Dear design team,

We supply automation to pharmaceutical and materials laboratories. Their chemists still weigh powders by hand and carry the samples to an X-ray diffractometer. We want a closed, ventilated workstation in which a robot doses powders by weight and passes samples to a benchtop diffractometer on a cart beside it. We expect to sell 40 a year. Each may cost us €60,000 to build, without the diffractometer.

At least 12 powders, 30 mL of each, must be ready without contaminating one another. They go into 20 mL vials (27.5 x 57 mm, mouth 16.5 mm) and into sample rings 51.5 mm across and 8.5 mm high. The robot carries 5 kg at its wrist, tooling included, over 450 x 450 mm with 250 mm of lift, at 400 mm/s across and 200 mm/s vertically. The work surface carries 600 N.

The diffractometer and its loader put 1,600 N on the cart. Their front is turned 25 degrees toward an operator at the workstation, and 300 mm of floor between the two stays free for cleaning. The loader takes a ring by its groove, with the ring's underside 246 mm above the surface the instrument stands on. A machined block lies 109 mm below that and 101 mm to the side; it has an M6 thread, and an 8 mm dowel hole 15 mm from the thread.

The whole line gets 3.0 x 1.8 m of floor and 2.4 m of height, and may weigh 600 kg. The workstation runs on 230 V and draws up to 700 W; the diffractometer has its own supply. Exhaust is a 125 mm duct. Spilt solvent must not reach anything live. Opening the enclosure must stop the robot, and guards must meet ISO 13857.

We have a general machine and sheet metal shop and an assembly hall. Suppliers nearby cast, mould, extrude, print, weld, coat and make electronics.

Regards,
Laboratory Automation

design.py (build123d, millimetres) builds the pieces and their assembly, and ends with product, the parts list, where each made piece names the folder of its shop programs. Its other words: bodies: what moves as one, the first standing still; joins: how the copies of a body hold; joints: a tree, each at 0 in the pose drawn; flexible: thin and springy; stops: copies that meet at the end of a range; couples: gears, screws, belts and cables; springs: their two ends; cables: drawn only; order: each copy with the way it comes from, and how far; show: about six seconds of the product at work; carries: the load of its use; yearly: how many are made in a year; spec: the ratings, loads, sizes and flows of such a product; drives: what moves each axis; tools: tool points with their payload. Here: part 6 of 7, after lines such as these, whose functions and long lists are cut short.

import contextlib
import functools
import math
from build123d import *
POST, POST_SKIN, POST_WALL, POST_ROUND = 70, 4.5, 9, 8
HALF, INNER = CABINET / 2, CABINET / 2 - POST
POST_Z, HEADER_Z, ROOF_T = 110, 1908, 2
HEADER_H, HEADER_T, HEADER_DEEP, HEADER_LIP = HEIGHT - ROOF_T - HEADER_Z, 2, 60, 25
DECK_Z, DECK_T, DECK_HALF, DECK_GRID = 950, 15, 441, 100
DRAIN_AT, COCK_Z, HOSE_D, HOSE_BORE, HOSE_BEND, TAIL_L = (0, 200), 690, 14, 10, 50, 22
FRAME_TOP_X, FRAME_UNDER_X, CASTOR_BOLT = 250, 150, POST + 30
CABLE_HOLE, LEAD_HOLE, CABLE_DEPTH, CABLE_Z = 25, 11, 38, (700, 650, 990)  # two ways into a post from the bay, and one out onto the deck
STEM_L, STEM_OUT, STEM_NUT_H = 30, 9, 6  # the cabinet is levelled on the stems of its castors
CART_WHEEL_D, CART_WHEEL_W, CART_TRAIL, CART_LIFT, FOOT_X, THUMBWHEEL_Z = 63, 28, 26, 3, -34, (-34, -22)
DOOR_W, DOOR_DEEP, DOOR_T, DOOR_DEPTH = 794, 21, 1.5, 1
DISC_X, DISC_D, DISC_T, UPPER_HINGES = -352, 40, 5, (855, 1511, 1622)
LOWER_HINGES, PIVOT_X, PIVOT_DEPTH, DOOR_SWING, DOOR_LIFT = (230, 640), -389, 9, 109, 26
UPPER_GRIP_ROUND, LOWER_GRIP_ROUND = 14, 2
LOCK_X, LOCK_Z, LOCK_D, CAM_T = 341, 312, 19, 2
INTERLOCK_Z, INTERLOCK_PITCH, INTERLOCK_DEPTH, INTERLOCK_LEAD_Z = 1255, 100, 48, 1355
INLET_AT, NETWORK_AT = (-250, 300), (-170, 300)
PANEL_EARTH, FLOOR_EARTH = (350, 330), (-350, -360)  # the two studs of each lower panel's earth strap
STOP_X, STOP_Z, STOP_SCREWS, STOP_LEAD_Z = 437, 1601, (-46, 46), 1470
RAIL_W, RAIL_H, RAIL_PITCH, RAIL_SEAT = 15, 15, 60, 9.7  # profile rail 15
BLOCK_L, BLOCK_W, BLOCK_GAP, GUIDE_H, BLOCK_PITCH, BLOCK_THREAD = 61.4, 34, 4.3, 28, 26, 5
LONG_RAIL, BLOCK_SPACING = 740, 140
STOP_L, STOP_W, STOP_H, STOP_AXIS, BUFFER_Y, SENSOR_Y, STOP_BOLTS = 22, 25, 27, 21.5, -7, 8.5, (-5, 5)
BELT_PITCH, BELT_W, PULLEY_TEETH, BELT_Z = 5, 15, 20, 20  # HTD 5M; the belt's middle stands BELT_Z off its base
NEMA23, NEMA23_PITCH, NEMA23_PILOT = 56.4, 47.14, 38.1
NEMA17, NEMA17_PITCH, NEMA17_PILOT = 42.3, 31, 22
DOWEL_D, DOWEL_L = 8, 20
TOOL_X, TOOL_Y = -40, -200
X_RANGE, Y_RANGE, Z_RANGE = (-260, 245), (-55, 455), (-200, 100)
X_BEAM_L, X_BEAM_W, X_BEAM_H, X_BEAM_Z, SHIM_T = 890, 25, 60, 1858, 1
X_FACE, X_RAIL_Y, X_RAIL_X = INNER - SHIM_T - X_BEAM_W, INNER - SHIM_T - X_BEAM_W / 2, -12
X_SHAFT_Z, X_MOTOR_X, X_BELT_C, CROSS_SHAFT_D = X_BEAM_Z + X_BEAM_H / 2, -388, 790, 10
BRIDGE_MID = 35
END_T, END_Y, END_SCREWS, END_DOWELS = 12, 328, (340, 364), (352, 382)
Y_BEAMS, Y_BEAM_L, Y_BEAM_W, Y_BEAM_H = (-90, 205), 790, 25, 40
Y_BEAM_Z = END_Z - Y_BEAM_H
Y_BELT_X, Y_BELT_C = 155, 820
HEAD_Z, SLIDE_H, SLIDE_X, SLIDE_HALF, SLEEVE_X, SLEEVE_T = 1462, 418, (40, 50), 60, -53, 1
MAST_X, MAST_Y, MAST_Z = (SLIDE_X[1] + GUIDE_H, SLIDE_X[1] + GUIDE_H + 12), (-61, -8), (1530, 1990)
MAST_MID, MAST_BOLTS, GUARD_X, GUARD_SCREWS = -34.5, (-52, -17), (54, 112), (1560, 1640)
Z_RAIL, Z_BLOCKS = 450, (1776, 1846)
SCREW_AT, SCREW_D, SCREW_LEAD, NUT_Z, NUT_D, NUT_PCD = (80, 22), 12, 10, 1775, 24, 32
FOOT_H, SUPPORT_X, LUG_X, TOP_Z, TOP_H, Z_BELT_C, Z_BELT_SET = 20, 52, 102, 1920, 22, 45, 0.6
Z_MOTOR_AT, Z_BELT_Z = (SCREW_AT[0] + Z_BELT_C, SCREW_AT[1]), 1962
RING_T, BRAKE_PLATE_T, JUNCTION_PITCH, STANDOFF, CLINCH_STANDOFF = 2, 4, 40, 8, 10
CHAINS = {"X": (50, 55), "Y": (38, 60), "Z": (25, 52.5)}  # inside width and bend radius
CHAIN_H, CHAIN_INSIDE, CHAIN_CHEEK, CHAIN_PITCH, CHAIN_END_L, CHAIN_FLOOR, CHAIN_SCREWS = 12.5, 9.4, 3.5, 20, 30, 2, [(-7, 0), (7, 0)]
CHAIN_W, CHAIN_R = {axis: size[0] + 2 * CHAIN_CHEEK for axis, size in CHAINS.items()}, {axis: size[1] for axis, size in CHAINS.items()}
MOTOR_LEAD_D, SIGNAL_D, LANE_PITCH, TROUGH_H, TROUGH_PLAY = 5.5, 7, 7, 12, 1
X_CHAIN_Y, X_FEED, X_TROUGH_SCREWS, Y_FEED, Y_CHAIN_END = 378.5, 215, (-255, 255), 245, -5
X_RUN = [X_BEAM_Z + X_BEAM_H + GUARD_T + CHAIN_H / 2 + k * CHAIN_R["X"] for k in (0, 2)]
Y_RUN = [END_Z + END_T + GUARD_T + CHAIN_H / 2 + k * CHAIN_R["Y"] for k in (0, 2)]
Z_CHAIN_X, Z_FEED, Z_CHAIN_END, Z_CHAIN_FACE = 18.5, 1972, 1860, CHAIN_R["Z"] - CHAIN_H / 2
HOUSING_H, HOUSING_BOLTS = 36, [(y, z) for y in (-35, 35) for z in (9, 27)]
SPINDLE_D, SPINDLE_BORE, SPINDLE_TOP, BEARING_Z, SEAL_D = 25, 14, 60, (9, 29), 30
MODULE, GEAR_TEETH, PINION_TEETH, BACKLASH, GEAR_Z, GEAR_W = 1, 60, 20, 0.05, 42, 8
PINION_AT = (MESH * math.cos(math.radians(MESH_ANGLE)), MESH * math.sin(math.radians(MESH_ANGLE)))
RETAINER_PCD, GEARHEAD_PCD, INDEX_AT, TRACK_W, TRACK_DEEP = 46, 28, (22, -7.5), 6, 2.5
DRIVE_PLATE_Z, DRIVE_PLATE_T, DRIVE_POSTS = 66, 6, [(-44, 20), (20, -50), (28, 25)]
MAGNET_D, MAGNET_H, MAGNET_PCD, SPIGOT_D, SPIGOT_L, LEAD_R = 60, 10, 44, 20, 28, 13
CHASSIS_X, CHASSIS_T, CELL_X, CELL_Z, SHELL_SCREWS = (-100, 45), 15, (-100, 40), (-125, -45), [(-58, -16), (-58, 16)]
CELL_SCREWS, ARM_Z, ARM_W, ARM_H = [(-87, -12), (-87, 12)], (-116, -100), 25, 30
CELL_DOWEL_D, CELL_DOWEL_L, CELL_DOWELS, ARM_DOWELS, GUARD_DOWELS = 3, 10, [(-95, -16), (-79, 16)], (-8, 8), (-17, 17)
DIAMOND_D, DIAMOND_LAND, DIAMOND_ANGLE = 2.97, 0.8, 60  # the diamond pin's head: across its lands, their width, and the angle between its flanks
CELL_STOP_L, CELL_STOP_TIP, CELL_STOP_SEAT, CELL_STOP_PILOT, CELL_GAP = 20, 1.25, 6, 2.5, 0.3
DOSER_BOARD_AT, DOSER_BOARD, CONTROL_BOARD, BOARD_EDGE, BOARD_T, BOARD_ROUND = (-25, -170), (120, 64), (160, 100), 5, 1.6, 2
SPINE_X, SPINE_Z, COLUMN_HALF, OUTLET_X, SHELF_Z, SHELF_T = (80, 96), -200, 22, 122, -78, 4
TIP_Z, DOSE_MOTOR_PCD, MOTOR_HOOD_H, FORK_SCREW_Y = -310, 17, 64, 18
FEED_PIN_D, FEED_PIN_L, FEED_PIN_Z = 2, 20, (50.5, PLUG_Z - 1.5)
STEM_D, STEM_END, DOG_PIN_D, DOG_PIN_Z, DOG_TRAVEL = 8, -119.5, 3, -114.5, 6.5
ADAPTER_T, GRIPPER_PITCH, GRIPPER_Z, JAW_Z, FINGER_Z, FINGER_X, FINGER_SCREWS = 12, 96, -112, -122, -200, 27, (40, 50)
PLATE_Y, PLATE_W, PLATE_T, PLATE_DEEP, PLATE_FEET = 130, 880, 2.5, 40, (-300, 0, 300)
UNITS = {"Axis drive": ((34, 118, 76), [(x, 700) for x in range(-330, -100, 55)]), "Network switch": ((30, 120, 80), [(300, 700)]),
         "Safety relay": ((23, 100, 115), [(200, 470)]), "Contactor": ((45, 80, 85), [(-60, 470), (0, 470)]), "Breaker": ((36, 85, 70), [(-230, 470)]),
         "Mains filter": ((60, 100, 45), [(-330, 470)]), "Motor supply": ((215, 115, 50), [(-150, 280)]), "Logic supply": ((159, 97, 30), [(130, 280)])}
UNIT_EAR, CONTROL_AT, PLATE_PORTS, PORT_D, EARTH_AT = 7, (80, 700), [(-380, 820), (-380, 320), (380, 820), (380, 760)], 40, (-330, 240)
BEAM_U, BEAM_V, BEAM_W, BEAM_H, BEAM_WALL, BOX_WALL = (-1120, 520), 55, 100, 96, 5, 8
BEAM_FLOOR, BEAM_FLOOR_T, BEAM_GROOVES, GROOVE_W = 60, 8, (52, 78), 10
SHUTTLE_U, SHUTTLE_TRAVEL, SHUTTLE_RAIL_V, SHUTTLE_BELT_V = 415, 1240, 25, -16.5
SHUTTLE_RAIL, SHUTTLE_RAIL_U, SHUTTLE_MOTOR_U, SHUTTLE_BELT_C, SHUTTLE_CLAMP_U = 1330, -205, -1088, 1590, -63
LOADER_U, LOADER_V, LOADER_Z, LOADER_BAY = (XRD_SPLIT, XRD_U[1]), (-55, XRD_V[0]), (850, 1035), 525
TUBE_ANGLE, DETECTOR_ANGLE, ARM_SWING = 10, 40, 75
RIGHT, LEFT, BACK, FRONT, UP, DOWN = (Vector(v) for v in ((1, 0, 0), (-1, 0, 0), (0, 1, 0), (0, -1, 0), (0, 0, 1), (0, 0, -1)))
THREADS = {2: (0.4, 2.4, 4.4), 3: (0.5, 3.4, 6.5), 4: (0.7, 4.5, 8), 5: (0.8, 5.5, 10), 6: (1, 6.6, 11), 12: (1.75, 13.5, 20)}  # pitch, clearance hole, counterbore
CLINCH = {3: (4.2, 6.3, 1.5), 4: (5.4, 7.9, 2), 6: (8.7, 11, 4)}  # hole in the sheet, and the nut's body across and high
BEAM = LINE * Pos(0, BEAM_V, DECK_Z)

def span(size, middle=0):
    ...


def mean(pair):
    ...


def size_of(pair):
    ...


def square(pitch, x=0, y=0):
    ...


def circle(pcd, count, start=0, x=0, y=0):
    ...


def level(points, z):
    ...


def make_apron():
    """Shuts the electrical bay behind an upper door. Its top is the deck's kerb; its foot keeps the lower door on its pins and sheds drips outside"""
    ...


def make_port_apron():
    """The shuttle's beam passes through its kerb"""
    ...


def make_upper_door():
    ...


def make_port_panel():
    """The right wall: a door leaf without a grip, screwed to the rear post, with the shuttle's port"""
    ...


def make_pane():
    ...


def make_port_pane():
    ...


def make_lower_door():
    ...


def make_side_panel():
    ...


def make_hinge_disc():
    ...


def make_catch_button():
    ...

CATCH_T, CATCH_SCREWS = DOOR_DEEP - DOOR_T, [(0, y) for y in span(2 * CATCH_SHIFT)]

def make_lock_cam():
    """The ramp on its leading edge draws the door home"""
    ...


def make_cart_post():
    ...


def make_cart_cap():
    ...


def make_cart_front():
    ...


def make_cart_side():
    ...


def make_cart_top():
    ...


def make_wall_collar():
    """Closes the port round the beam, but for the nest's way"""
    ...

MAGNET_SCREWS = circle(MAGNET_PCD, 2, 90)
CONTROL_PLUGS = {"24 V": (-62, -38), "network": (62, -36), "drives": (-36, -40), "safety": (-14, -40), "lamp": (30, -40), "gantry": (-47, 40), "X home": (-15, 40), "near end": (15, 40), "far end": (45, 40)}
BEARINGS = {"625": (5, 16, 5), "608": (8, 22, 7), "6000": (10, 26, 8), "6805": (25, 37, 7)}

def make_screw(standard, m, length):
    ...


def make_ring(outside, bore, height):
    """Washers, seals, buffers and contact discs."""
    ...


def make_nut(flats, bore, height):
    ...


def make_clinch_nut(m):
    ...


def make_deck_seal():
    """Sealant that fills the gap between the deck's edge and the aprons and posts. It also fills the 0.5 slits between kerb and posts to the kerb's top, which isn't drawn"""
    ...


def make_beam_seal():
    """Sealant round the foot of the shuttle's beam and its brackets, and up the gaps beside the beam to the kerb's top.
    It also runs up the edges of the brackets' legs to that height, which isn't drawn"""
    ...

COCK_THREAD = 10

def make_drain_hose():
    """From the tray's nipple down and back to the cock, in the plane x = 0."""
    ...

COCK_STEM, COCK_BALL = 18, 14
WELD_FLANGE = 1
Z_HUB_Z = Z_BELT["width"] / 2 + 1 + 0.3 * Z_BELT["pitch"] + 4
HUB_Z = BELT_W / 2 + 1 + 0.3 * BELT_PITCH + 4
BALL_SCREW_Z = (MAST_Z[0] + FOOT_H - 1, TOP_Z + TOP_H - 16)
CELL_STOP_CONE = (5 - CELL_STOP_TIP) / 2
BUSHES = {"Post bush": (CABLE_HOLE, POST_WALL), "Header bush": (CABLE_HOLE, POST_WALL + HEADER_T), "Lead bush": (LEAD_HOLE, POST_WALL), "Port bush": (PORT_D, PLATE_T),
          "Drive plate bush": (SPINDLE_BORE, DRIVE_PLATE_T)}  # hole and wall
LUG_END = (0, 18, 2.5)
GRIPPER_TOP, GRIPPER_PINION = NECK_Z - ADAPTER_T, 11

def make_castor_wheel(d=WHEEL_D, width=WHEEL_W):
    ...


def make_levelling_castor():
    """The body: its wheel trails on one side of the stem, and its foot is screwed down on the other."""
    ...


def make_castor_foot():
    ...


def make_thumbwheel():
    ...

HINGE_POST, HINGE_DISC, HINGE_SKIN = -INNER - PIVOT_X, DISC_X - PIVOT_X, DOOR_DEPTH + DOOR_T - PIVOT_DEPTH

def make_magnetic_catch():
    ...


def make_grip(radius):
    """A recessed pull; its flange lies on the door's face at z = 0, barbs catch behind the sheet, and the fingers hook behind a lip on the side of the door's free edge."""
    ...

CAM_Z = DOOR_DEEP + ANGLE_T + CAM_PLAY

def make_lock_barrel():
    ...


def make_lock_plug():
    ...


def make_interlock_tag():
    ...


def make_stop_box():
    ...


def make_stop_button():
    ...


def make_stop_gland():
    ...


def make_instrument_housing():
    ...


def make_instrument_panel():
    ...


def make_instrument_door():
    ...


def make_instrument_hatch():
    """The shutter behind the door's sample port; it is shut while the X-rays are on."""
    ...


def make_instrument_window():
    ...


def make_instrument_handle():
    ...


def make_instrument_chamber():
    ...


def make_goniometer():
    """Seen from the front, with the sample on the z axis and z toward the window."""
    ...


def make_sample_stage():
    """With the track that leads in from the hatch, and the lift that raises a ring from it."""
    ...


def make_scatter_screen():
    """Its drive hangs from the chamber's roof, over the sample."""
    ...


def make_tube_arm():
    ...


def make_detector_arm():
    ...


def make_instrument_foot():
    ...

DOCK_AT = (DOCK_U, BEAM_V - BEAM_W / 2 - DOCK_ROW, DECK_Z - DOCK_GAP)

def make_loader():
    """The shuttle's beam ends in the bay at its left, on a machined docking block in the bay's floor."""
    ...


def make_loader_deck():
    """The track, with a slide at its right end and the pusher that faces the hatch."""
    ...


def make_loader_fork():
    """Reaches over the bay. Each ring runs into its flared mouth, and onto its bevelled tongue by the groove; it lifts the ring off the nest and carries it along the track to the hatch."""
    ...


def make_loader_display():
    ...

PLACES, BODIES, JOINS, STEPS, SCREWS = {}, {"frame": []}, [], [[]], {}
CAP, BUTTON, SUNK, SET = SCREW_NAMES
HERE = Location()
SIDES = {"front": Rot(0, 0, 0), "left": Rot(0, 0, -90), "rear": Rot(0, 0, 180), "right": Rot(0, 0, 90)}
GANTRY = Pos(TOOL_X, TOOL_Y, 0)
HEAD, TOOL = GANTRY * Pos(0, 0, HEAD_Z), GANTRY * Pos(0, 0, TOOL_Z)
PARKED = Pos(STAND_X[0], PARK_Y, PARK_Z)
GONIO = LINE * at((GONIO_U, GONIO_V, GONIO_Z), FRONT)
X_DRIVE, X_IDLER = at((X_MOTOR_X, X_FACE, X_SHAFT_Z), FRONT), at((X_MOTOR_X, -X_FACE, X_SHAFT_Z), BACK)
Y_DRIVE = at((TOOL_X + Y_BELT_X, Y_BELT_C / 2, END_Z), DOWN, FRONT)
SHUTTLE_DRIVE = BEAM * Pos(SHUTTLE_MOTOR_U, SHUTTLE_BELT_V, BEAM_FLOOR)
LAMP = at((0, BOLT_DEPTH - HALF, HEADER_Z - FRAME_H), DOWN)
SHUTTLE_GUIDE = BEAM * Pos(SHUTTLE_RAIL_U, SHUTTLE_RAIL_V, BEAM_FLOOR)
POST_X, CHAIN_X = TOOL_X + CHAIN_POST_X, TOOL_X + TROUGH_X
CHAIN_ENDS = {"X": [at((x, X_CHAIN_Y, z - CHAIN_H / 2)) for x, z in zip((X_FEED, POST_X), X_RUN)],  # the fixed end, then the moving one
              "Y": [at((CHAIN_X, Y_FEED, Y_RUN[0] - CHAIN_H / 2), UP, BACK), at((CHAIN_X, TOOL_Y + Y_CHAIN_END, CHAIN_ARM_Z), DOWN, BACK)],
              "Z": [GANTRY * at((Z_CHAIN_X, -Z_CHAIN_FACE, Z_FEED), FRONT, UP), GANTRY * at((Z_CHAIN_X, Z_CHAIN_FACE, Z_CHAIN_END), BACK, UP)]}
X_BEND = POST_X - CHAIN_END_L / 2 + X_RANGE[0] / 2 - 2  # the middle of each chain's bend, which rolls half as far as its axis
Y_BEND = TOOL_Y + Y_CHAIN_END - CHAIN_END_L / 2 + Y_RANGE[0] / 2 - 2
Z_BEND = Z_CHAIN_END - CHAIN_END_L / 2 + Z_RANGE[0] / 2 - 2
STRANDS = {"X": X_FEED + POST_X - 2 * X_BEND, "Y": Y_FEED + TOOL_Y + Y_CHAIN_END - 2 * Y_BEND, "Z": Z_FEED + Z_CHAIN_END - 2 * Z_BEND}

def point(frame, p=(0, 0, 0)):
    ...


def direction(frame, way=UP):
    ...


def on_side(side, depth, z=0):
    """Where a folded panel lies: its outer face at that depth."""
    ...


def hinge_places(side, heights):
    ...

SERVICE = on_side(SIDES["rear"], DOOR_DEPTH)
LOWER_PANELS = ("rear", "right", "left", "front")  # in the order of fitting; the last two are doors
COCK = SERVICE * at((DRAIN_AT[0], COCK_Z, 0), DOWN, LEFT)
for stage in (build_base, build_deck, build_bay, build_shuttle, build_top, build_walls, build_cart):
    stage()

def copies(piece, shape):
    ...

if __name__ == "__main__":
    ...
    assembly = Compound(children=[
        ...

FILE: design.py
        *copies("Drain cock nut", make_nut(20, 16, 3)),  # Drain cock nut
        *copies("Drain hose", make_drain_hose()),  # Drain hose
        *copies("Hose clip", make_ring(HOSE_D + 1.2, HOSE_D, 7)),  # Hose clip
        *copies("Side panel", make_side_panel()),  # Side panel
        *copies("Lower door", make_lower_door()),  # Lower door
        *copies("Grip", make_grip(LOWER_GRIP_ROUND)),  # Grip
        *copies("Lock barrel", make_lock_barrel()),  # Lock barrel
        *copies("Lock plug", make_lock_plug()),  # Lock plug
        *copies("Lock nut", make_nut(22, LOCK_D, 4)),  # Lock nut
        *copies("Lock cam", make_lock_cam()),  # Lock cam
        *copies("Apron", make_apron()),  # Apron
        *copies("Port apron", make_port_apron()),  # Port apron
        *copies("Deck seal", make_deck_seal()),  # Deck seal
        *copies("Port panel", make_port_panel()),  # Port panel
        *copies("Clinch nut M3", make_clinch_nut(3)),  # Clinch nut M3
        *copies("Port pane", make_port_pane()),  # Port pane
        *copies("Round grip", make_grip(UPPER_GRIP_ROUND)),  # Round grip
        *copies("Interlock tag", make_interlock_tag()),  # Interlock tag
        *copies("Magnetic catch", make_magnetic_catch()),  # Magnetic catch
        *copies("Catch button", make_catch_button()),  # Catch button
        *copies("Hinge disc", make_hinge_disc()),  # Hinge disc
        *copies("Upper door", make_upper_door()),  # Upper door
        *copies("Pane", make_pane()),  # Pane
        *copies("Wall collar", make_wall_collar()),  # Wall collar
        *copies("Stop box", make_stop_box()),  # Stop box
        *copies("Stop button", make_stop_button()),  # Stop button
        *copies("Stop gland", make_stop_gland()),  # Stop gland
        *copies("Cart post", make_cart_post()),  # Cart post
        *copies("Cart front", make_cart_front()),  # Cart front
        *copies("Cart side", make_cart_side()),  # Cart side
        *copies("Cart castor", make_levelling_castor()),  # Cart castor
        *copies("Cart wheel", make_castor_wheel(CART_WHEEL_D, CART_WHEEL_W)),  # Cart wheel
        *copies("Cart foot", make_castor_foot()),  # Cart foot
        *copies("Cart thumbwheel", make_thumbwheel()),  # Cart thumbwheel
        *copies("Cart cap", make_cart_cap()),  # Cart cap
        *copies("Cart top", make_cart_top()),  # Cart top
        *copies("Instrument housing", make_instrument_housing()),  # Instrument housing
        *copies("Instrument panel", make_instrument_panel()),  # Instrument panel
        *copies("Instrument door", make_instrument_door()),  # Instrument door
        *copies("Instrument window", make_instrument_window()),  # Instrument window
        *copies("Instrument handle", make_instrument_handle()),  # Instrument handle
        *copies("Instrument hatch", make_instrument_hatch()),  # Instrument hatch
        *copies("Instrument chamber", make_instrument_chamber()),  # Instrument chamber
        *copies("Loader", make_loader()),  # Loader
        *copies("Loader deck", make_loader_deck()),  # Loader deck
        *copies("Loader fork", make_loader_fork()),  # Loader fork
        *copies("Loader display", make_loader_display()),  # Loader display
        *copies("Goniometer", make_goniometer()),  # Goniometer
        *copies("Sample stage", make_sample_stage()),  # Sample stage
        *copies("Scatter screen", make_scatter_screen()),  # Scatter screen
        *copies("Tube arm", make_tube_arm()),  # Tube arm
        *copies("Detector arm", make_detector_arm()),  # Detector arm
        *copies("Instrument foot", make_instrument_foot()),  # Instrument foot
        *copies("Beam seal", make_beam_seal()),  # Beam seal
        *copies("Countersunk screw M3x8", make_screw(SUNK, 3, 8)),  # Countersunk screw M3x8
        *copies("Countersunk screw M4x14", make_screw(SUNK, 4, 14)),  # Countersunk screw M4x14
        *copies("Countersunk screw M4x16", make_screw(SUNK, 4, 16)),  # Countersunk screw M4x16
        *copies("Countersunk screw M4x20", make_screw(SUNK, 4, 20)),  # Countersunk screw M4x20
        *copies("Countersunk screw M5x12", make_screw(SUNK, 5, 12)),  # Countersunk screw M5x12
        *copies("Countersunk screw M5x20", make_screw(SUNK, 5, 20)),  # Countersunk screw M5x20
        *copies("Countersunk screw M6x16", make_screw(SUNK, 6, 16)),  # Countersunk screw M6x16
        *copies("Countersunk screw M6x22", make_screw(SUNK, 6, 22)),  # Countersunk screw M6x22
        *copies("Countersunk screw M6x25", make_screw(SUNK, 6, 25)),  # Countersunk screw M6x25
        *copies("Set screw M3x6", make_screw(SET, 3, 6)),  # Set screw M3x6
        *copies("Set screw M4x4", make_screw(SET, 4, 4)),  # Set screw M4x4
        *copies("Set screw M4x5", make_screw(SET, 4, 5)),  # Set screw M4x5
        *copies("Set screw M4x6", make_screw(SET, 4, 6)),  # Set screw M4x6
        *copies("Set screw M4x8", make_screw(SET, 4, 8)),  # Set screw M4x8
        *copies("Set screw M4x10", make_screw(SET, 4, 10)),  # Set screw M4x10
        *copies("Set screw M4x20", make_screw(SET, 4, 20)),  # Set screw M4x20
        *copies("Set screw M6x20", make_screw(SET, 6, 20)),  # Set screw M6x20
        *copies("Cap screw M2x8", make_screw(CAP, 2, 8)),  # Cap screw M2x8
        *copies("Cap screw M3x10", make_screw(CAP, 3, 10)),  # Cap screw M3x10
        *copies("Cap screw M3x14", make_screw(CAP, 3, 14)),  # Cap screw M3x14
        *copies("Cap screw M3x16", make_screw(CAP, 3, 16)),  # Cap screw M3x16
        *copies("Cap screw M3x70", make_screw(CAP, 3, 70)),  # Cap screw M3x70
        *copies("Cap screw M4x12", make_screw(CAP, 4, 12)),  # Cap screw M4x12
        *copies("Cap screw M4x14", make_screw(CAP, 4, 14)),  # Cap screw M4x14
        *copies("Cap screw M4x16", make_screw(CAP, 4, 16)),  # Cap screw M4x16
        *copies("Cap screw M4x20", make_screw(CAP, 4, 20)),  # Cap screw M4x20
        *copies("Cap screw M4x25", make_screw(CAP, 4, 25)),  # Cap screw M4x25
        *copies("Cap screw M4x30", make_screw(CAP, 4, 30)),  # Cap screw M4x30
        *copies("Cap screw M4x45", make_screw(CAP, 4, 45)),  # Cap screw M4x45
        *copies("Cap screw M4x55", make_screw(CAP, 4, 55)),  # Cap screw M4x55
        *copies("Cap screw M5x16", make_screw(CAP, 5, 16)),  # Cap screw M5x16
        *copies("Cap screw M5x20", make_screw(CAP, 5, 20)),  # Cap screw M5x20
        *copies("Cap screw M5x25", make_screw(CAP, 5, 25)),  # Cap screw M5x25
        *copies("Cap screw M5x40", make_screw(CAP, 5, 40)),  # Cap screw M5x40
        *copies("Cap screw M5x50", make_screw(CAP, 5, 50)),  # Cap screw M5x50
        *copies("Cap screw M5x60", make_screw(CAP, 5, 60)),  # Cap screw M5x60
        *copies("Cap screw M6x12", make_screw(CAP, 6, 12)),  # Cap screw M6x12
        *copies("Cap screw M6x16", make_screw(CAP, 6, 16)),  # Cap screw M6x16
        *copies("Cap screw M6x20", make_screw(CAP, 6, 20)),  # Cap screw M6x20
        *copies("Cap screw M6x25", make_screw(CAP, 6, 25)),  # Cap screw M6x25
        *copies("Cap screw M6x50", make_screw(CAP, 6, 50)),  # Cap screw M6x50
        *copies("Button screw M3x6", make_screw(BUTTON, 3, 6)),  # Button screw M3x6
        *copies("Button screw M3x8", make_screw(BUTTON, 3, 8)),  # Button screw M3x8
        *copies("Button screw M4x6", make_screw(BUTTON, 4, 6)),  # Button screw M4x6
        *copies("Button screw M4x8", make_screw(BUTTON, 4, 8)),  # Button screw M4x8
        *copies("Button screw M4x10", make_screw(BUTTON, 4, 10)),  # Button screw M4x10
        *copies("Button screw M4x12", make_screw(BUTTON, 4, 12)),  # Button screw M4x12
        *copies("Button screw M5x8", make_screw(BUTTON, 5, 8)),  # Button screw M5x8
        *copies("Button screw M5x10", make_screw(BUTTON, 5, 10)),  # Button screw M5x10
        *copies("Button screw M6x10", make_screw(BUTTON, 6, 10)),  # Button screw M6x10
        *copies("Button screw M6x25", make_screw(BUTTON, 6, 25)),  # Button screw M6x25
        *copies("Button screw M6x30", make_screw(BUTTON, 6, 30)),  # Button screw M6x30
    ])

BLUE, PALE, STEEL, ALUMINIUM = "#0a7fe0 paint", "#c9c7c8 paint", "stainless steel", "aluminium"
AL6061, AL6063, AL5052, SS304, SS303, DC01, DX51D, S235, POM = ("aluminium 6061-T6", "aluminium 6063-T6", "aluminium 5052-H32", "stainless steel 304", "stainless steel 303",
                                                                "steel DC01", "galvanised steel DX51D", "mild steel S235", "acetal (POM)")
MADE = {
    (AL6063, BLUE): ["Post", "Stop post", "Header corner", "Cart post"],
    (AL6063, ALUMINIUM): ["Shuttle beam"],
    (DC01, BLUE): ["Header panel", "Roof"],
    (DC01, "zinc steel"): ["Chain post"],
    (DC01, PALE): ["Upper door", "Port panel", "Cart front", "Cart side"],
    (DX51D, "zinc steel"): ["Frame rail", "Floor", "Electrical plate"],
    (S235, "zinc steel"): ["Castor plate", "Keeper", "Beam bracket", "Idler plate", "Screw retainer", "Spindle retainer", "Wall keeper"],
    (S235, "blackened steel"): ["Brake plate"],
    (SS304, STEEL): ["Spill tray", "Lower door", "Side panel", "Service panel", "Cart top", "Wall collar", "Lock cam", "Sleeve", "Chain trough", "Loop arm", "Chain arm", "Cross shaft",
                     "Apron", "Port apron", "Shuttle tunnel", "Beam trough", "Beam shim", "Claw spring", "Loop foot", "Beam dam"],
    (SS304, "#55565e paint"): ["Mast guard"],
    (SS303, STEEL): ["Hinge disc", "Catch button", "Sample ring", "Idler axle", "Shaft spacer", "Pillar", "Bearing spacer", "Spindle sleeve", "Spindle", "Drive dog", "Sample press"],
    ("stainless steel 316", STEEL): ["Feed screw", "Feed scraper"],
    ("stainless spring steel 301", STEEL): ["Cap spring"],
    ("stainless steel 420", STEEL): ["Spigot"],
    ("steel C45", "blackened steel"): ["Spindle gear", "Pinion"],
    (AL6061, ALUMINIUM): ["Deck", "Rack post", "Container rack", "Tool stand", "Tool fork", "Shuttle carriage", "Motor mount", "Shuttle motor mount", "Tensioner", "Idler", "Belt jaw", "Belt post", "End stop",
                          "Rear beam", "Front beam", "Bridge end", "Bridge beam", "Carriage plate", "Mast bracket", "Mast", "Screw foot", "Screw head", "Nut block", "Slide plate",
                          "Spindle housing", "Drive plate", "Doser chassis", "Weighing arm", "Gripper adapter", "Finger", "Stand foot", "Bearing plate", "Shuttle bearing plate", "Motor plate", "Cell guard",
                          "Dock bracket", "Wall block"],
    (AL6061, "black anodised aluminium"): ["Tool socket", "Drive column"],
    (AL5052, "#dcdcec paint"): ["Doser front", "Doser back"],
    (POM, "white plastic"): ["Vial rack", "Ring tray", "Nest", "Container cap"],
    (POM, "black plastic"): ["Container clip", "Drive claw"],
    (AL5052, ALUMINIUM): ["Shuttle cover"],
    ("PP", "#ece6de plastic"): ["Container"],
    ("PC", "clear"): ["Pane", "Port pane"],
    ("PA12", "#4a4850 plastic"): ["Doser shell"],
    ("PA12", "#4a4850 paint"): ["Waste bin"],
    ("PA12", "#1c1c20 plastic"): ["Motor hood"],
    ("PA12", "#8088a8 paint"): ["Carriage hood"],
    ("PA12", BLUE): ["Cart cap"],
    ("FR4", "green"): ["Control board", "Doser board", "Junction board"],
}


def bought(name, material, finish, grams, *threads, **more):
    return {"bought": name, "material": material, "finish": finish, "grams": grams, **({"threads": list(threads)} if threads else {}), **more}


def thread(d, start, way, length, pitch=None, male=False):
    return {"male": male, "d": d, "pitch": pitch or THREADS[d][0], "from": list(Vector(start)), "to": list(Vector(start) + way * length)}


def tapped(d, points, way, length):
    return [thread(d, p, way, length) for p in points]


def guide_unit(piece, length):
    name = f"profile rail and carriage 15, standard, {length} long, 11.4 kN"
    return {f"{piece} rail": bought(name, "bearing steel", "ground steel", round(1.45 * length)),
            f"{piece} block": bought(name, "bearing steel", "ground steel", 180, *tapped(4, level(square(BLOCK_PITCH), GUIDE_H), DOWN, BLOCK_THREAD))}


def motor_unit(piece, name, grams, shaft_grams, *threads):
    return {piece: bought(name, "laminated steel", "black paint", grams, *threads), piece + " shaft": bought(name, SS303, "ground steel", shaft_grams)}


def pulley_unit(form, width, bore, hub_z, grams, hub):
    return bought(f"flanged toothed pulley HTD {form} with 20 teeth for a {width} mm belt, bored {bore}", "aluminium 6061", ALUMINIUM, grams, thread(4, (bore / 2, 0, hub_z), RIGHT, hub / 2 - bore / 2))


def long_belt(centres):
    length = 2 * centres + BELT_PITCH * PULLEY_TEETH
    return bought(f"timing belt round-tooth 5 mm, 15 wide, open, {length} long", "rubber", "black rubber", round(0.055 * length), flexible=True)


def energy_chain(axis):
    (inner, radius), links = CHAINS[axis], math.ceil((STRANDS[axis] - CHAIN_END_L + math.pi * CHAIN_R[axis]) / CHAIN_PITCH)
    return bought(f"energy chain {CHAIN_INSIDE} x {inner} inside, bend radius {radius}, {links} links of {CHAIN_PITCH}, with two end brackets and tie combs", "PA6-GF30", "black plastic", {"X": 8, "Y": 7, "Z": 6}[axis])


XRD = "benchtop X-ray powder diffractometer with stepper motor goniometer and sample loader, 230 V 1200 W"

CASTOR, CART_CASTOR = "swivel castor, stem 75 x 36, polyamide wheel, M12 x 30, brake, 150 kg", "levelling castor, 63 mm polyamide wheel, M12 stem, thumbwheel and rubber foot with 12 mm of lift, 250 kg"
COCK_NAME = "bulkhead ball valve M16 with 10 mm hose tails, stainless 316, PTFE seats"
LOCK, STOP = "cam lock 19 x 24, keyed alike", "emergency stop station 40 x 112, 32 mm head, 2 NC"
BALL_SCREW, BRAKE = "ball screw and nut 12 x 10, thread 377 long, 3.9 kN", "spring-applied brake 1 N m, 24 V, bore 8, 56 x 29"
GRIPPER, DISPLAY = "servo gripper with rack and pinion, two parallel jaws, 24 V 0.5 A, 40 mm stroke, 40 N", "colour display module 2.8 inch, serial, 5 V"
BOUGHT = {
    **{piece: {"bought": f"{standard} M{m}x{length}", "finish": STEEL} for piece, (standard, m, length) in SCREWS.items()},
    **{f"Bearing {size} {part} ring": {"bought": f"BEARING {size}"} for size in BEARINGS for part in ("inner", "outer")},
    **{f"Clinch nut M{m}": {"bought": f"CLINCH M{m}"} for m in CLINCH}, "Clinch standoff": {"bought": f"STANDOFF M3x{CLINCH_STANDOFF}"}, "Clinch stud": {"bought": "STUD M5x12"},
    **{f"{piece} M{m}": {"bought": f"{standard} M{m}"} for piece, standard in (("Washer", "ISO7089"), ("Nut", "ISO4032")) for m in (3, 5)},
    "Tapping screw": {"bought": "TAPPING 2.9x13"}, "Dowel": {"bought": "ISO2338 5x16"}, "Fork pin": {"bought": "ISO2338 5x8"}, "Switch nut": {"bought": "ISO4035 M5x0.5"}, "Home magnet": {"bought": "MAGNET 6x3"},
    "Frame dowel": {"bought": f"ISO2338 {DOWEL_D}x{DOWEL_L}"}, "Castor nut": {"bought": "ISO4035 M12"}, "Rack screw": {"bought": "ISO7380 M5x12", "finish": "blackened steel"},
    **{piece: {"bought": f"ISO2338 {d}x{length}", "finish": STEEL} for piece, d, length in (("Feed pin", FEED_PIN_D, FEED_PIN_L), ("Claw pin", DOG_PIN_D, 12), ("Cell dowel", CELL_DOWEL_D, CELL_DOWEL_L))},
    "Cell diamond pin": bought(f"diamond locating pin {CELL_DOWEL_D} x {CELL_DOWEL_L}, slip-fit shank, head {DIAMOND_D}, hardened stainless", "stainless steel 420", STEEL, 0.5),
    "Cell stop": bought(f"socket set screw with cone point ISO 4027 M5 x {CELL_STOP_L}, stainless", SS304, STEEL, 2.5, thread(5, (0, 0, 0), DOWN, CELL_STOP_L - CELL_STOP_CONE, male=True)),
    "Nut M6": {"bought": "ISO4032 M6"}, **{axis + " chain end": energy_chain(axis) for axis in CHAINS},
    "Rack washer": bought("wide washer ISO 7093 M5, 15 x 1", "steel", "blackened steel", 1.2), "Tunnel spacer": bought("aluminium round spacer M4 x 5, plain, outside 8", "aluminium", ALUMINIUM, 0.5),
    "Deck seal": bought("bead of solvent-resistant fluorosilicone sealant, 3.8 m", "silicone", "grey rubber", 60),
    "Beam seal": bought("bead of solvent-resistant fluorosilicone sealant, 1.5 m", "silicone", "grey rubber", 25),
    "Drain nipple": bought("weld-on hose nipple 10 mm, stainless 316", "stainless steel 316", STEEL, 11), "Drain hose": bought("FKM hose 10 x 14, 440 long", "rubber FKM", "black rubber", 61),
    "Hose clip": bought("one-ear hose clip 14, stainless", SS304, STEEL, 1.5), "Drain cock nut": bought("panel nut M16 x 1.5", "brass", "zinc steel", 5, thread(16, (0, 0, 0), UP, 3, 1.5)),
    "Drain cock": bought(COCK_NAME, "stainless steel 316", STEEL, 115, thread(16, (0, 0, 0), DOWN, COCK_THREAD, 1.5, True)), "Drain lever": bought(COCK_NAME, "stainless steel 316", "blue plastic", 18),
    "Weld stud": bought("weld stud M5 x 10, ISO 13918 PT, stainless A2", SS304, STEEL, 1.6, thread(5, (0, 0, WELD_FLANGE), UP, 10 - WELD_FLANGE, male=True)),
    "Wide washer": bought("thick wide washer DIN 7349 M6, 17 x 3", SS304, STEEL, 4.6), "Toothed washer": bought("serrated lock washer DIN 6798 A M5", "spring steel", "zinc steel", 0.3),
    "Corner weld": bought("TIG weld bead, filler rod ER308L", SS304, STEEL, 2.5),
    "Earth lug": bought("ring terminal M5 for a 2.5 mm2 earth wire", "copper", "tin", 1.5),
    **{piece: bought(f"snap-in cable bush for a {hole} mm hole in a {wall} mm wall", "PA6", "black plastic", round(hole * (wall + 6) / 280, 1)) for piece, (hole, wall) in BUSHES.items()},
    "Key": bought("parallel key DIN6885 A 5 x 5 x 12, steel C45", "steel C45", "bright steel", 2), "Brake key": bought("parallel key DIN6885 A 2 x 2 x 8, steel C45", "steel C45", "bright steel", 0.2),
    "Standoff": bought("brass board standoff M3 x 8 with a 6 mm stud", "brass", "brass", 1.7, thread(3, (0, 0, 0), DOWN, 6, male=True), thread(3, (0, 0, STANDOFF), DOWN, 6)),
    **guide_unit("Long", LONG_RAIL), **guide_unit("Z", Z_RAIL), **guide_unit("Shuttle", SHUTTLE_RAIL),
    "Buffer": bought("polyurethane stop 12 x 10, 90 Shore A, one stud M4 x 10, 1.4 J at 2.5 mm", "TPU", "black rubber", 3, thread(4, (0, 0, 0), DOWN, 10, male=True)),
    "Screw buffer": bought("polyurethane ring buffer 30 x 14 x 10", "TPU", "black rubber", 6),
    **{piece: bought(f"{kind} proximity switch M5 x 0.5, {trips}, PNP, 24 V", SS303, STEEL, 8, thread(5, (0, 0, 0), DOWN, 36, 0.5, True))
       for piece, kind, trips in (("Proximity switch", "inductive", "1.5 mm range"), ("Home switch", "magnetic", "trips at 5 mT"))},
    **motor_unit("X motor", "NEMA stepper motor 23, 56 x 112, long shaft 8 x 45 with flat and bearing journal, 3 N m, 4.2 A, with encoder", 1650, 25),
    **motor_unit("Y motor", "NEMA stepper motor 23, 56 x 76, long shaft 8 x 45 with flat and bearing journal, 1.9 N m, 2.8 A, with encoder", 1100, 25),
    **motor_unit("Z motor", "NEMA stepper motor 17, 42 x 60, D shaft 5, 0.65 N m, 2.1 A, with encoder", 520, 6, *tapped(3, square(NEMA17_PITCH), DOWN, 6)),
    **motor_unit("Shuttle motor", "NEMA stepper motor 17, 42 x 48, long shaft 5 x 45 with flat and bearing journal, 0.55 N m, 2 A, with encoder", 420, 10, *tapped(3, square(NEMA17_PITCH), DOWN, 6)),
    **motor_unit("Rotary motor", "NEMA stepper motor 17 with 10 to 1 planetary gearbox and encoder, D shaft 8, 3 N m, 1.7 A", 650, 18, *tapped(3, circle(GEARHEAD_PCD, 4), DOWN, 6)),
    **motor_unit("Dosing motor", "planetary gear motor 22 mm, 24 V 0.4 A, 200 rpm, 0.2 N m, with encoder", 85, 2, *tapped(2, circle(DOSE_MOTOR_PCD, 2, 90), DOWN, 5)),
    "Motor pulley": pulley_unit("5M", 15, 8, HUB_Z, 43, 23), "Shaft pulley": pulley_unit("5M", 15, 10, HUB_Z, 41, 23), "Shuttle pulley": pulley_unit("5M", 15, 5, HUB_Z, 45, 23),
    "Z motor pulley": pulley_unit("3M", 9, 5, Z_HUB_Z, 11, 13.7), "Z screw pulley": pulley_unit("3M", 9, 8, Z_HUB_Z, 9, 13.7),
    "X belt": long_belt(X_BELT_C), "Y belt": long_belt(Y_BELT_C), "Shuttle belt": long_belt(SHUTTLE_BELT_C),
    "Z belt": bought("timing belt round-tooth 3 mm, 9 wide, endless, 150 long, 50 teeth", "rubber", "black rubber", 3, flexible=True),
    "Ball screw": bought(BALL_SCREW, "bearing steel", "bright steel", 350, thread(SCREW_D, (0, 0, 0), DOWN, size_of(BALL_SCREW_Z), SCREW_LEAD, True), thread(10, (0, 0, 15), UP, 6.3, 1, True)),
    "Ball nut": bought(BALL_SCREW, "bearing steel", "grey steel", 137, thread(SCREW_D, (0, 0, -10), UP, 40, SCREW_LEAD)),
    "Screw nut": bought("slotted lock nut M10 x 1, 18 x 5", "steel C45", "blackened steel", 7, thread(10, (0, 0, 0), UP, 5, 1)),
    "Spindle nut": bought("slotted lock nut KM5, M25 x 1.5", "steel C45", "blackened steel", 26, thread(SPINDLE_D, (0, 0, 0), UP, 7, 1.5)),
    "Brake": bought(BRAKE, S235, "zinc steel", 305), "Brake disc": bought(BRAKE, "steel", "black paint", 25),
    "Lip seal": bought("rotary shaft seal 30 x 40 x 7, PTFE lip", "rubber FKM", "black rubber", 7),
    "Tool magnet": bought("permanent holding magnet with release coil 60 x 10, 24 V 6 W, 300 N", "steel", "zinc steel", 175, *tapped(4, level(MAGNET_SCREWS, MAGNET_H), DOWN, 8)),
    "Contact block": bought("spring contact block, 6 poles, 24 V 2 A", "PBT-GF30", "black plastic", 4), "Contact pad": bought("contact target, 6 poles, 24 V 2 A", "PBT-GF30", "gold", 1),
    "Weighing cell": bought("force compensation weighing cell 1200 g x 0.1 mg, serial, 24 V", "aluminium", ALUMINIUM, 950,
                            *tapped(5, level(CELL_SCREWS, CELL_Z[1]), DOWN, 11), *tapped(5, [(CELL_X[1], 0, z) for z in ARM_Z], LEFT, 13)),
    "Display": bought(DISPLAY, "ABS", "#1470d0 plastic", 45), "Display glass": bought(DISPLAY, "glass", "#b8dcf8 plastic", 6), "Display panel": bought(DISPLAY, "PET", "#b4b8d0 plastic", 6),
    "Tare button": bought("panel push button M7, 1 NO", "brass", "dark grey plastic", 3, thread(7, (0, 0, 0), DOWN, 12, 0.75, True)),
    "Tare button nut": bought("panel nut M7 x 0.75", "brass", "brass", 1, thread(7, (0, 0, 0), UP, 2, 0.75)),
    "Gripper": bought(GRIPPER, "aluminium", "dark grey paint", 700, *tapped(5, [(x, 0, GRIPPER_TOP) for x in span(GRIPPER_PITCH)], DOWN, 11)),
    "Gripper pinion": bought(GRIPPER, "steel", "ground steel", 15),
    "Gripper jaw": bought(GRIPPER, "steel", "ground steel", 55, *tapped(3, [(x, 5.5, JAW_Z) for x in FINGER_SCREWS], UP, 7)),
    "Vial": bought("glass vial 20 mL, 27.5 x 57, mouth 16.5", "glass", "clear", 16),
    "Cabinet castor": bought(CASTOR, "steel", "zinc steel", 520, thread(12, (0, 0, -STEM_OUT), UP, STEM_L, male=True)), "Cabinet wheel": bought(CASTOR, "PA6", "#f0e8e4 plastic", 170),
    "Cart castor": bought(CART_CASTOR, "aluminium", "#e0d8d0 paint", 680, thread(12, (0, 0, 0), UP, 12, male=True)), "Cart wheel": bought(CART_CASTOR, "PA6", "black plastic", 90),
    "Cart foot": bought(CART_CASTOR, "steel", "black rubber", 170), "Cart thumbwheel": bought(CART_CASTOR, "PA6", "#e04820 plastic", 30),
    "Hinge arm": bought("frame part of a concealed lift-off hinge, 6 mm pin, 30 kg", SS304, STEEL, 60),
    "Hinge leaf": bought("door part of a concealed lift-off hinge, for a 6 mm pin, 30 kg", SS304, STEEL, 85, thread(6, (HINGE_DISC, HINGE_SKIN, 0), BACK, 8)),
    "Magnetic catch": bought("magnetic catch 54 x 58, 10 N", "PA6", "black plastic", 95, *tapped(6, CATCH_SCREWS, UP, 12)),
    "Grip": bought("recessed pull 36 x 110 with finger lip, snap-in", "PA6", "black plastic", 16), "Round grip": bought("recessed pull 36 x 110 with round ends and finger lip, snap-in", "PA6", "black plastic", 15),
    "Lock barrel": bought(LOCK, "zinc", "black paint", 32, thread(LOCK_D, (0, 0, 0), UP, CAM_Z - 2, 1, True)), "Lock plug": bought(LOCK, "zinc", "black paint", 18, thread(5, (0, 0, CAM_Z + 1.9), DOWN, 9.9)),
    "Lock nut": bought("panel nut M19 x 1", "brass", "zinc steel", 6, thread(LOCK_D, (0, 0, 0), UP, 4, 1)),
    "Interlock": bought("coded safety door switch, 24 V, two channels", "PBT-GF30", "#34343a plastic", 260), "Interlock tag": bought("coded actuator for door switch", "PBT-GF30", "#34343a plastic", 30),
    "Stop box": bought(STOP, "PC", "#f8c814 plastic", 110), "Stop button": bought(STOP, "PC", "#d02818 plastic", 25), "Stop gland": bought(STOP, "PA6", "grey plastic", 5),
    "Lamp": bought("LED machine lamp 24 V 8 W, 360 long", "aluminium", "white plastic", 210),
    "Exhaust collar": bought("duct collar DN 125 with flange", SS304, STEEL, 210),
    "Mains inlet": bought("mains inlet C14 with two-pole switch and fuse, 250 V 10 A", "PA6", "black plastic", 35),
    "Network socket": bought("bulkhead network socket M16", "brass", "black plastic", 18, thread(16, (0, 0, 0), DOWN, 18, 1.5, True)),
    "Network socket nut": bought("panel nut M16 x 1.5", "brass", "zinc steel", 5, thread(16, (0, 0, 0), UP, 3, 1.5)),
    "Axis drive": bought("closed-loop stepper drive 48 V 6 A, CAN, with safe torque off and a separate 24 V logic supply", "aluminium", "black paint", 280),
    "Network switch": bought("network switch, 5 ports, 24 V 3 W", "steel", "grey paint", 260), "Safety relay": bought("safety relay, two channels, with instant and 0.2 s delayed contacts, 24 V 2 W", "PA6", "yellow plastic", 200),
    "Contactor": bought("contactor 60 V DC 20 A with mirror contact, coil 24 V 4 W", "PA6", "grey plastic", 480), "Breaker": bought("circuit breaker 230 V 6 A, two poles", "PA6", "light grey plastic", 230),
    "Mains filter": bought("mains filter 250 V 10 A", "steel", "zinc steel", 300),
    "Motor supply": bought("switching power supply 230 V to 48 V 480 W, 10 A, with mounting ears", "aluminium", ALUMINIUM, 1300), "Logic supply": bought("switching power supply 230 V to 24 V 150 W, 6.5 A, with mounting ears", "aluminium", ALUMINIUM, 480),
    "Instrument housing": bought(XRD, "steel", "#e8e8ec paint", 82000), "Instrument panel": bought(XRD, "ABS", "grey plastic", 40), "Instrument door": bought(XRD, "steel", "#0c2448 paint", 5000),
    "Instrument window": bought(XRD, "glass", "clear", 2500), "Instrument handle": bought(XRD, "aluminium", "#f4f0ec paint", 400), "Instrument chamber": bought(XRD, "steel", "#a09880 paint", 7000),
    "Goniometer": bought(XRD, "steel", "#484840 paint", 17000), "Sample stage": bought(XRD, "aluminium", "#ece4d4 paint", 2000), "Scatter screen": bought(XRD, "aluminium", "#ece0c8 paint", 900),
    "Tube arm": bought(XRD, "aluminium", "#e4dcc8 paint", 4500), "Detector arm": bought(XRD, "aluminium", "#ece8d8 paint", 3000), "Instrument foot": bought(XRD, "steel", "black paint", 200),
    "Loader": bought(XRD, "steel", "#08204c paint", 12000, thread(6, DOCK_AT, DOWN, 16)), "Loader deck": bought(XRD, "aluminium", ALUMINIUM, 1200),
    "Loader display": bought(XRD, "ABS", "#182030 plastic", 500), "Loader fork": bought(XRD, "aluminium", ALUMINIUM, 160), "Instrument hatch": bought(XRD, "steel", "#202428 paint", 70),
}


def joint(name, kind, on, moves, frame, way=UP, travel=None, where=(0, 0, 0), **more):
    return {"name": name, "type": kind, "on": on, "moves": moves, "at": point(frame, where), "axis": direction(frame, way), **({"range": list(travel)} if travel else {}), **more}


def spins(name, on, frame, where=(0, 0, 0)):
    return joint(name, "hinge", on, name, frame, where=where)


def door_joint(side, kind, height, **more):
    return joint(f"{side} {kind} door", "hinge", "frame", f"{side} {kind} door", hinge_places(SIDES[side], [height])[0], DOWN, (0, DOOR_SWING), lifts_off=True, **more)


def drive(name, motor, rated, peak, speed, **more):
    return {"joint": name, "by": [f"{motor}-1", f"{motor} shaft-1"], "rated": rated, "peak": peak, "speed": speed, **more}


def belted(follows, driver, wheel, other, belt, **more):
    return {"follows": follows, "drive": driver, "between": [wheel, other], "belt": belt, **more}


PER_MM = 360 / (BELT_PITCH * PULLEY_TEETH)  # degrees of a pulley for each millimetre of belt
MIDDLE = (0, 0, BELT_Z)
JOINTS = [
    joint("X", "slide", "frame", "bridge", HERE, RIGHT, X_RANGE, (TOOL_X + BRIDGE_MID, X_RAIL_Y, X_BEAM_Z - RAIL_H)),
    joint("Y", "slide", "bridge", "carriage", GANTRY, BACK, Y_RANGE, (Y_BEAMS[0], 0, Y_BEAM_Z - RAIL_H)),
    joint("Z", "slide", "carriage", "slide", GANTRY, UP, Z_RANGE, (MAST_X[0] - RAIL_H, MAST_MID, mean(Z_BLOCKS))),
    joint("turn", "hinge", "slide", "tool", HEAD, UP, (-180, 180), (0, 0, HOUSING_H / 2)),
    joint("dose", "hinge", "tool", "feed", TOOL, where=(OUTLET_X, 0, SHELF_Z)),
    joint("claw", "slide", "feed", "claw", TOOL, UP, (0, DOG_TRAVEL), (OUTLET_X, 0, DOG_PIN_Z)),
    joint("shuttle", "slide", "frame", "shuttle", SHUTTLE_GUIDE, RIGHT, (-SHUTTLE_TRAVEL, 0), (SHUTTLE_U - SHUTTLE_RAIL_U, 0, RAIL_H)),
    joint("grip", "slide", "frame", "right jaw", PARKED, LEFT, (0, 20), (0, 5.5, GRIPPER_Z)),
    joint("left jaw", "slide", "frame", "left jaw", PARKED, RIGHT, (0, 20), (0, -5.5, GRIPPER_Z)),
    joint("tube arm", "hinge", "frame", "tube arm", GONIO, DOWN, (-TUBE_ANGLE, ARM_SWING - TUBE_ANGLE), (0, 0, -20)),
    joint("detector arm", "hinge", "frame", "detector arm", GONIO, UP, (-DETECTOR_ANGLE, ARM_SWING - DETECTOR_ANGLE), (0, 0, -50)),
    spins("X motor", "frame", X_DRIVE, MIDDLE), spins("cross shaft", "frame", X_DRIVE, (X_BELT_C, 0, -4)), spins("X idler", "frame", X_IDLER, MIDDLE),
    spins("Y motor", "bridge", Y_DRIVE, MIDDLE), spins("Y idler", "bridge", Y_DRIVE, (Y_BELT_C, 0, BELT_Z)),
    spins("Z screw", "carriage", GANTRY, (*SCREW_AT, TOP_Z + TOP_H - 8)), spins("Z motor", "carriage", GANTRY, (*Z_MOTOR_AT, TOP_Z)),
    spins("pinion", "slide", HEAD, (*PINION_AT, DRIVE_PLATE_Z + DRIVE_PLATE_T)), spins("gripper pinion", "frame", PARKED, (0, 0, GRIPPER_Z + 10)),
    spins("shuttle motor", "frame", SHUTTLE_DRIVE, MIDDLE), spins("shuttle idler", "frame", SHUTTLE_DRIVE, (SHUTTLE_BELT_C, 0, BELT_Z)),
    # Each door's weight keeps it on its hinge pins; shut, it lies under the header or the apron's foot, and can't be lifted
    *[door_joint(side, "upper", UPPER_HINGES[1]) for side in ("front", "left", "rear")],
    *[door_joint(side, "lower", LOWER_HINGES[1], after={f"{side} lock": 90}) for side in ("front", "left")],
    *[joint(f"{side} lock", "hinge", f"{side} lower door", f"{side} lock", on_side(SIDES[side], DOOR_DEPTH), DOWN, (0, 90), (-LOCK_X, LOCK_Z, 10)) for side in ("front", "left")],
    joint("drain cock", "hinge", "frame", "drain cock", COCK, FRONT, (0, 90), (0, 8, COCK_STEM), holds_by=["Drain lever-1", "Drain cock-1"]),
]
COUPLES = [
    belted("X motor", "X", "Motor pulley-2", "Belt jaw-2", "X belt-1", ratio=PER_MM), belted("cross shaft", "X motor", "Shaft pulley-1", "Motor pulley-2", "X belt-1"),
    belted("cross shaft", "X", "Shaft pulley-2", "Belt jaw-3", "X belt-2", ratio=PER_MM), belted("X idler", "cross shaft", "Idler-3", "Shaft pulley-2", "X belt-2"),
    belted("Y motor", "Y", "Motor pulley-1", "Belt jaw-4", "Y belt-1", ratio=PER_MM), belted("Y idler", "Y motor", "Idler-2", "Motor pulley-1", "Y belt-1"),
    {"follows": "Z screw", "drive": "Z", "ratio": -360 / SCREW_LEAD, "between": ["Ball screw-1", "Ball nut-1"], "unit": True},
    belted("Z motor", "Z screw", "Z motor pulley-1", "Z screw pulley-1", "Z belt-1"),
    {"follows": "pinion", "drive": "turn", "ratio": -GEAR_TEETH / PINION_TEETH, "between": ["Pinion-1", "Spindle gear-1"]},
    belted("shuttle motor", "shuttle", "Shuttle pulley-1", "Belt jaw-1", "Shuttle belt-1", ratio=-PER_MM), belted("shuttle idler", "shuttle motor", "Idler-1", "Shuttle pulley-1", "Shuttle belt-1"),
    {"follows": "gripper pinion", "drive": "grip", "ratio": 360 / (math.pi * GRIPPER_PINION), "between": ["Gripper pinion-1", "Gripper jaw-1"], "unit": True},
    {"follows": "left jaw", "drive": "gripper pinion", "ratio": math.pi * GRIPPER_PINION / 360, "between": ["Gripper jaw-2", "Gripper pinion-1"], "unit": True},
]


def cable(d, *way, lane=(0, 0, 0), finish="black rubber"):
    """A cable through corner points, each rounded to 3.3 d or to its own radius. A body's name tells what carries the points after it.
    Tuples are shifted by lane, so that the cables of a bundle lie side by side."""
    body, stops = "frame", []
    for item in way:
        if isinstance(item, str):
            body = item
        else:
            stops.append((body, item, 3.3 * d) if isinstance(item, Vector) else (body, Vector(item[:3]) + Vector(lane), (*item, 3.3 * d)[3]))
    legs = [(b[1] - a[1]).normalized() for a, b in zip(stops, stops[1:])]
    through = [(*stops[0][:2], legs[0])]
    for (body, corner, radius), come, go in zip(stops[1:], legs, legs[1:]):
        cut = radius * math.tan(math.radians(come.get_angle(go) / 2))
        through += [(body, corner - come * cut, come), (body, corner + go * cut, go)]
    through.append((*stops[-1][:2], legs[-1]))
    kept = [b for a, b in zip([None] + through, through) if not a or (a[1] - b[1]).length > 0.5]
    return {"d": d, "finish": finish, "through": [[body, point(HERE, p), [round(v, 3) for v in heading]] for body, p, heading in kept]}


def on(frame, *points):
    return [Vector(point(frame, p)) for p in points]


def leaves(piece, where, way, length, k=0):
    """A lead's end on a copy of that piece, and the corner after its first straight."""
    return on(PLACES[piece][k], where, Vector(where) + way * length)


def motor_plug(motor, side, length, straight, k):
    """k is -1 for the phases and 1 for the encoder."""
    return leaves(motor, (3 * k, -side / 2 - 4, -length - 8), FRONT, straight)


def switch_tail(piece, k, straight=12):
    return leaves(piece, (0, 0, -40), DOWN, straight, k)


def board_plug(piece, k, place, straight):
    return leaves(piece, (*place, BOARD_T), UP, straight, k)


LOOM_Y, LOOM_Z, LOOM_PITCH = -25, (380, 585, 820), 6.5  # the wiring lies in layers before the electrical plate, in three rows
PAIR, EARTH = ((-0.55, "red rubber"), (0.55, "black rubber")), "#68b020 rubber"
LANES = [(-3.1, -3.1, -3.1), (0, 0, 0), (3.1, 3.1, 3.1), (8.4, 8.4, 0), (-9, -9, 0), (0, 9, 9), (0, 0, -9), (6.5, 6.5, 6.5), (-6.7, 9, 6.7)]
BUNDLE = [Vector(lane) * 6.1 for lane in ((1, -1, 0), (0, -1, 1), (1, 0, -1), (-1, 0, 1), (0, 1, -1), (-1, 1, 0), (0, 0, 0))]  # six motor leads round the signal cable


def terminal(name, top, x=0, k=0):
    if name == "Control board":
        return board_plug(name, 0, CONTROL_PLUGS[top], 1)[0]
    (_, height, depth), places = UNITS[name]
    return Vector(places[k][0] + x, PLATE_Y - depth - 9, places[k][1] + (height / 2 - 10) * (1 if top else -1))


def to_loom(end, layer, z):
    """From a terminal forward into its layer of the loom, and along that to the row at z."""
    y = LOOM_Y - LOOM_PITCH * layer
    return [end, Vector(end.X, y, end.Z), Vector(end.X, y, z)]


def wire(d, layer, z, start, end, finish="black rubber"):
    return cable(d, *to_loom(start, layer, z), *to_loom(end, layer, z)[::-1], finish=finish)


def up_post(side, end, layer, way=0):
    """From a terminal into the post on the catch side of that wall; the rear posts are reached through the plate's ports. The gantry's cables have a way of their own, the second."""
    mouth, middle = (in_post(side, CABLE_Z[way], x) for x in (INNER - 50, HALF - POST / 2 + 18 * way))
    loom = to_loom(end, layer, LOOM_Z[2])
    port = PLATE_PORTS[0 if side == "rear" else 2 + way]
    through = [(port[0], loom[1].Y, port[1]), (port[0], PLATE_Y + 90, port[1])] if side in ("rear", "right") else [Vector(mouth[0], loom[1].Y, LOOM_Z[2])]
    return [*loom, *through, mouth, middle]


def in_post(side, z, x=HALF - POST / 2, depth=CABLE_DEPTH):
    return tuple(point(SIDES[side], (x, depth - HALF, z)))


HEADER_MID, RUN_Y, DROP_Y, LOOP_TOP, SLIDE_TOP = HEADER_Z + HEADER_H / 2, HALF - CABLE_DEPTH, END_Y - 14, 2025, HEAD_Z + SLIDE_H + 30


def gantry(*points):
    return [(TOOL_X + x, TOOL_Y + y, *rest) for x, y, *rest in points]


def chain_bend(axis, off):
    """The rolling bend of a chain, that far off its middle."""
    r = CHAIN_R[axis]
    return {"X": ["bridge", *[(X_BEND - r, X_CHAIN_Y + off, z, r) for z in X_RUN]], "Y": ["carriage", *[(CHAIN_X + off, Y_BEND - r, z, r) for z in Y_RUN]],
            "Z": ["slide", *gantry(*[(Z_CHAIN_X + off, y, Z_BEND - r, r) for y in (-r, r)])]}[axis]


def chain_links():
    rows = []
    for axis, body, across in (("X", "frame", BACK), ("Y", "bridge", RIGHT), ("Z", "carriage", RIGHT)):
        fixed, moving = (on(place, (-CHAIN_END_L / 2, 0, CHAIN_H / 2))[0] for place in CHAIN_ENDS[axis])
        rows += [cable(CHAIN_H, body, fixed + across * off, *chain_bend(axis, off), moving + across * off, finish="black plastic") for off in span(CHAIN_W[axis] - CHAIN_H)]
    return rows


def power_cables():
    brown, red, blue, yellow = "brown rubber", "red rubber", "blue rubber", "yellow rubber"
    low, middle, high = LOOM_Z
    inlet, socket, port = on(SERVICE, (*INLET_AT, 28), (*INLET_AT, 120)), on(SERVICE, (*NETWORK_AT, 18), (*NETWORK_AT, 90)), PLATE_PORTS[1]
    through_port = lambda k, layer: [Vector(port[0] + k, y, port[1]) for y in (PLATE_Y + 90, LOOM_Y - LOOM_PITCH * layer)]
    earth_pin, lug = on(SERVICE, *[(INLET_AT[0], INLET_AT[1] - 14, z) for z in (28, 100)]), leaves("Earth lug", LUG_END, BACK, 20, 4)
    return [
        cable(7, *inlet, *through_port(-6, 0), *to_loom(terminal("Mains filter", False), 0, port[1])[::-1]),
        cable(5, *socket, *through_port(6, 9), *to_loom(terminal("Network switch", False, -6), 9, port[1])[::-1], finish=blue),
        cable(3, *earth_pin, *[Vector(port[0], y, port[1] - 11) for y in (PLATE_Y + 90, PLATE_Y - 30)], Vector(lug[1].X, PLATE_Y - 30, port[1] - 11), *lug[::-1], finish=EARTH),
        wire(6, 0, middle, terminal("Mains filter", True), terminal("Breaker", True), brown),
        wire(6, 0, low, terminal("Breaker", False, -8), terminal("Motor supply", True, -25), brown),
        wire(6, 1, low, terminal("Breaker", False, 8), terminal("Logic supply", True, -25), brown),
        wire(6, 2, low, terminal("Motor supply", True, 25), terminal("Contactor", False, -10, 1), red),
        wire(6, 3, low, terminal("Contactor", False, 10, 1), terminal("Contactor", False), red),
        *[wire(5, 1 + k, middle, terminal("Contactor", True, 7 * k - 17), terminal("Axis drive", False, -7, k), red) for k in range(5)],
        wire(4, 0, low, terminal("Logic supply", True, 25), terminal("Safety relay", False), red),
        wire(5, 3, middle, terminal("Logic supply", True, 0), terminal("Control board", "24 V"), red),
        wire(4, 4, low, terminal("Logic supply", True, 12), terminal("Network switch", False, 6), red),
        wire(4, 6, middle, terminal("Safety relay", True, -6), terminal("Contactor", True, 17)),
        wire(4, 5, low, terminal("Safety relay", False, -6), terminal("Contactor", False, 17, 1)),
        wire(4, 12, middle, terminal("Safety relay", True, -1), terminal("Axis drive", False, -13, 4), yellow),
        *[wire(4, 13 + k % 2, middle, terminal("Axis drive", False, 13, k), terminal("Axis drive", False, -13, k + 1), yellow) for k in range(4)],
        wire(4, 7, middle, terminal("Safety relay", True, 6), terminal("Control board", "safety")),
        wire(5, 8, middle, terminal("Control board", "network"), terminal("Network switch", False), blue),
        wire(4, 9, middle, terminal("Control board", "drives"), terminal("Axis drive", False, 8, 4), blue),
        *[wire(4, 10 + k % 2, middle, terminal("Axis drive", False, 8, k), terminal("Axis drive", False, 2, k + 1), blue) for k in range(4)],
    ]


def earth_straps():
    """From the floor to each lower panel, in a slack bow beside the hinge."""
    straps = []
    for k, name in enumerate(SIDES):
        side, body = SIDES[name], f"{name} lower door" if name in LOWER_PANELS[2:] else "frame"
        foot, head = leaves("Earth lug", LUG_END, BACK, 40, k), leaves("Earth lug", LUG_END, BACK, 35, 5 + LOWER_PANELS.index(name))
        bow = Vector(foot[1].X, foot[1].Y, head[1].Z)
        straps.append(cable(3, *foot, bow, body, *on(side, (-PANEL_EARTH[0], FLOOR_EARTH[1] - 50, bow.Z)), *head[::-1], finish=EARTH))
    return straps


def drive_lead(number, k):
    """The terminal of an axis drive's phases (k = -1) or encoder (1), and that lead's layer in the loom."""
    return terminal("Axis drive", True, 6 * k, number), number + 7 * (k + 1)

def cabinet_cables():
    control, relay = lambda name: terminal("Control board", name), lambda k: terminal("Safety relay", True, 3 * k - 6)
    x_plug = lambda k: motor_plug("X motor", NEMA23, 112, HEADER_MID + 3.1 * k - X_SHAFT_Z - NEMA23 / 2 - 4, k)
    x_home, lamp = switch_tail("Home switch", 3, 14), on(LAMP, (FRAME_UNDER_X + 30, 0, 6), (300, 0, 6), (330, -22, 6), (360, -22, 6))
    deck = [in_post("right", CABLE_Z[2]), in_post("right", CABLE_Z[2], INNER - 40), (RUN_Y - 15, INNER - 110, DECK_Z + 13), (RUN_Y - 15, -40, DECK_Z + 13)]
    beam = lambda *points: on(BEAM, *points)
    end, corner = BEAM_U[0] - 20, (BEAM_W / 2 - BEAM_WALL - 1.8, BEAM_FLOOR + 1.8)
    near, far, shuttle = switch_tail("Home switch", 0, 229), switch_tail("Home switch", 1), lambda k: motor_plug("Shuttle motor", NEMA17, 48, 70, k)
    gland = leaves("Stop gland", (0, 0, 18), UP, STOP_Z - 74 - STOP_LEAD_Z)
    return [
        *[cable(d, *up_post("rear", *drive_lead(0, k)), in_post("rear", HEADER_MID), (-350, RUN_Y, HEADER_MID), (-350, x_plug(k)[1].Y + 50, HEADER_MID), *x_plug(k)[::-1], lane=LANES[k + 1])
          for k, d in ((-1, 6), (1, MOTOR_LEAD_D))],
        cable(3, *up_post("right", control("X home"), 5, 1), in_post("right", HEADER_MID), in_post("right", HEADER_MID, 330), Vector(RUN_Y, 330, x_home[1].Z), *x_home[::-1], lane=LANES[7]),
        *[cable(MOTOR_LEAD_D, *up_post("right", *drive_lead(4, k)), *deck, *beam((SHUTTLE_MOTOR_U + 3 * k, SHUTTLE_BELT_V + 95.15, 4)), *shuttle(k)[::-1], lane=LANES[k + 2]) for k in (-1, 1)],
        cable(3, *up_post("right", control("near end"), 6), *deck, *beam((end, 110, 2), (end, 110, BEAM_FLOOR + STOP_AXIS)), *near[::-1], lane=LANES[4]),
        cable(3, *up_post("right", control("far end"), 7), *deck, *beam((end - 8, 118, 2), (end - 8, 118, corner[1]), (end - 8, *corner), (BEAM_U[1] - 7, *corner)), *far[::-1], lane=LANES[5]),
        cable(4, *up_post("right", terminal("Network switch", True), 12), *deck, *beam((end - 16, 128, 2), (end - 16, 128, 30), (end - 16, 0, 30), (LOADER_BAY, 0, 30)), lane=LANES[8], finish="blue rubber"),
        cable(4, *up_post("front", control("lamp"), 8), in_post("front", HEADER_MID), (360, -RUN_Y, HEADER_MID), (360, lamp[3].Y, HEADER_MID), *lamp[::-1], lane=LANES[0]),
        cable(6, *up_post("front", relay(0), 9), Vector(STOP_X, -RUN_Y, STOP_LEAD_Z), *gland[::-1], lane=(3.1, -3.1, 3.1)),
        *[cable(4, *up_post(side, relay(k + 1), 10 + k), *on(SIDES[side], *[(x, INTERLOCK_DEPTH - HALF, z) for x, z in (
            (HALF - POST / 2, INTERLOCK_LEAD_Z), (INNER - 24, INTERLOCK_LEAD_Z), (INNER - 24, INTERLOCK_Z + INTERLOCK_PITCH / 2 + 15))]), lane=LANES[6]) for k, side in enumerate(SIDES)],
    ]
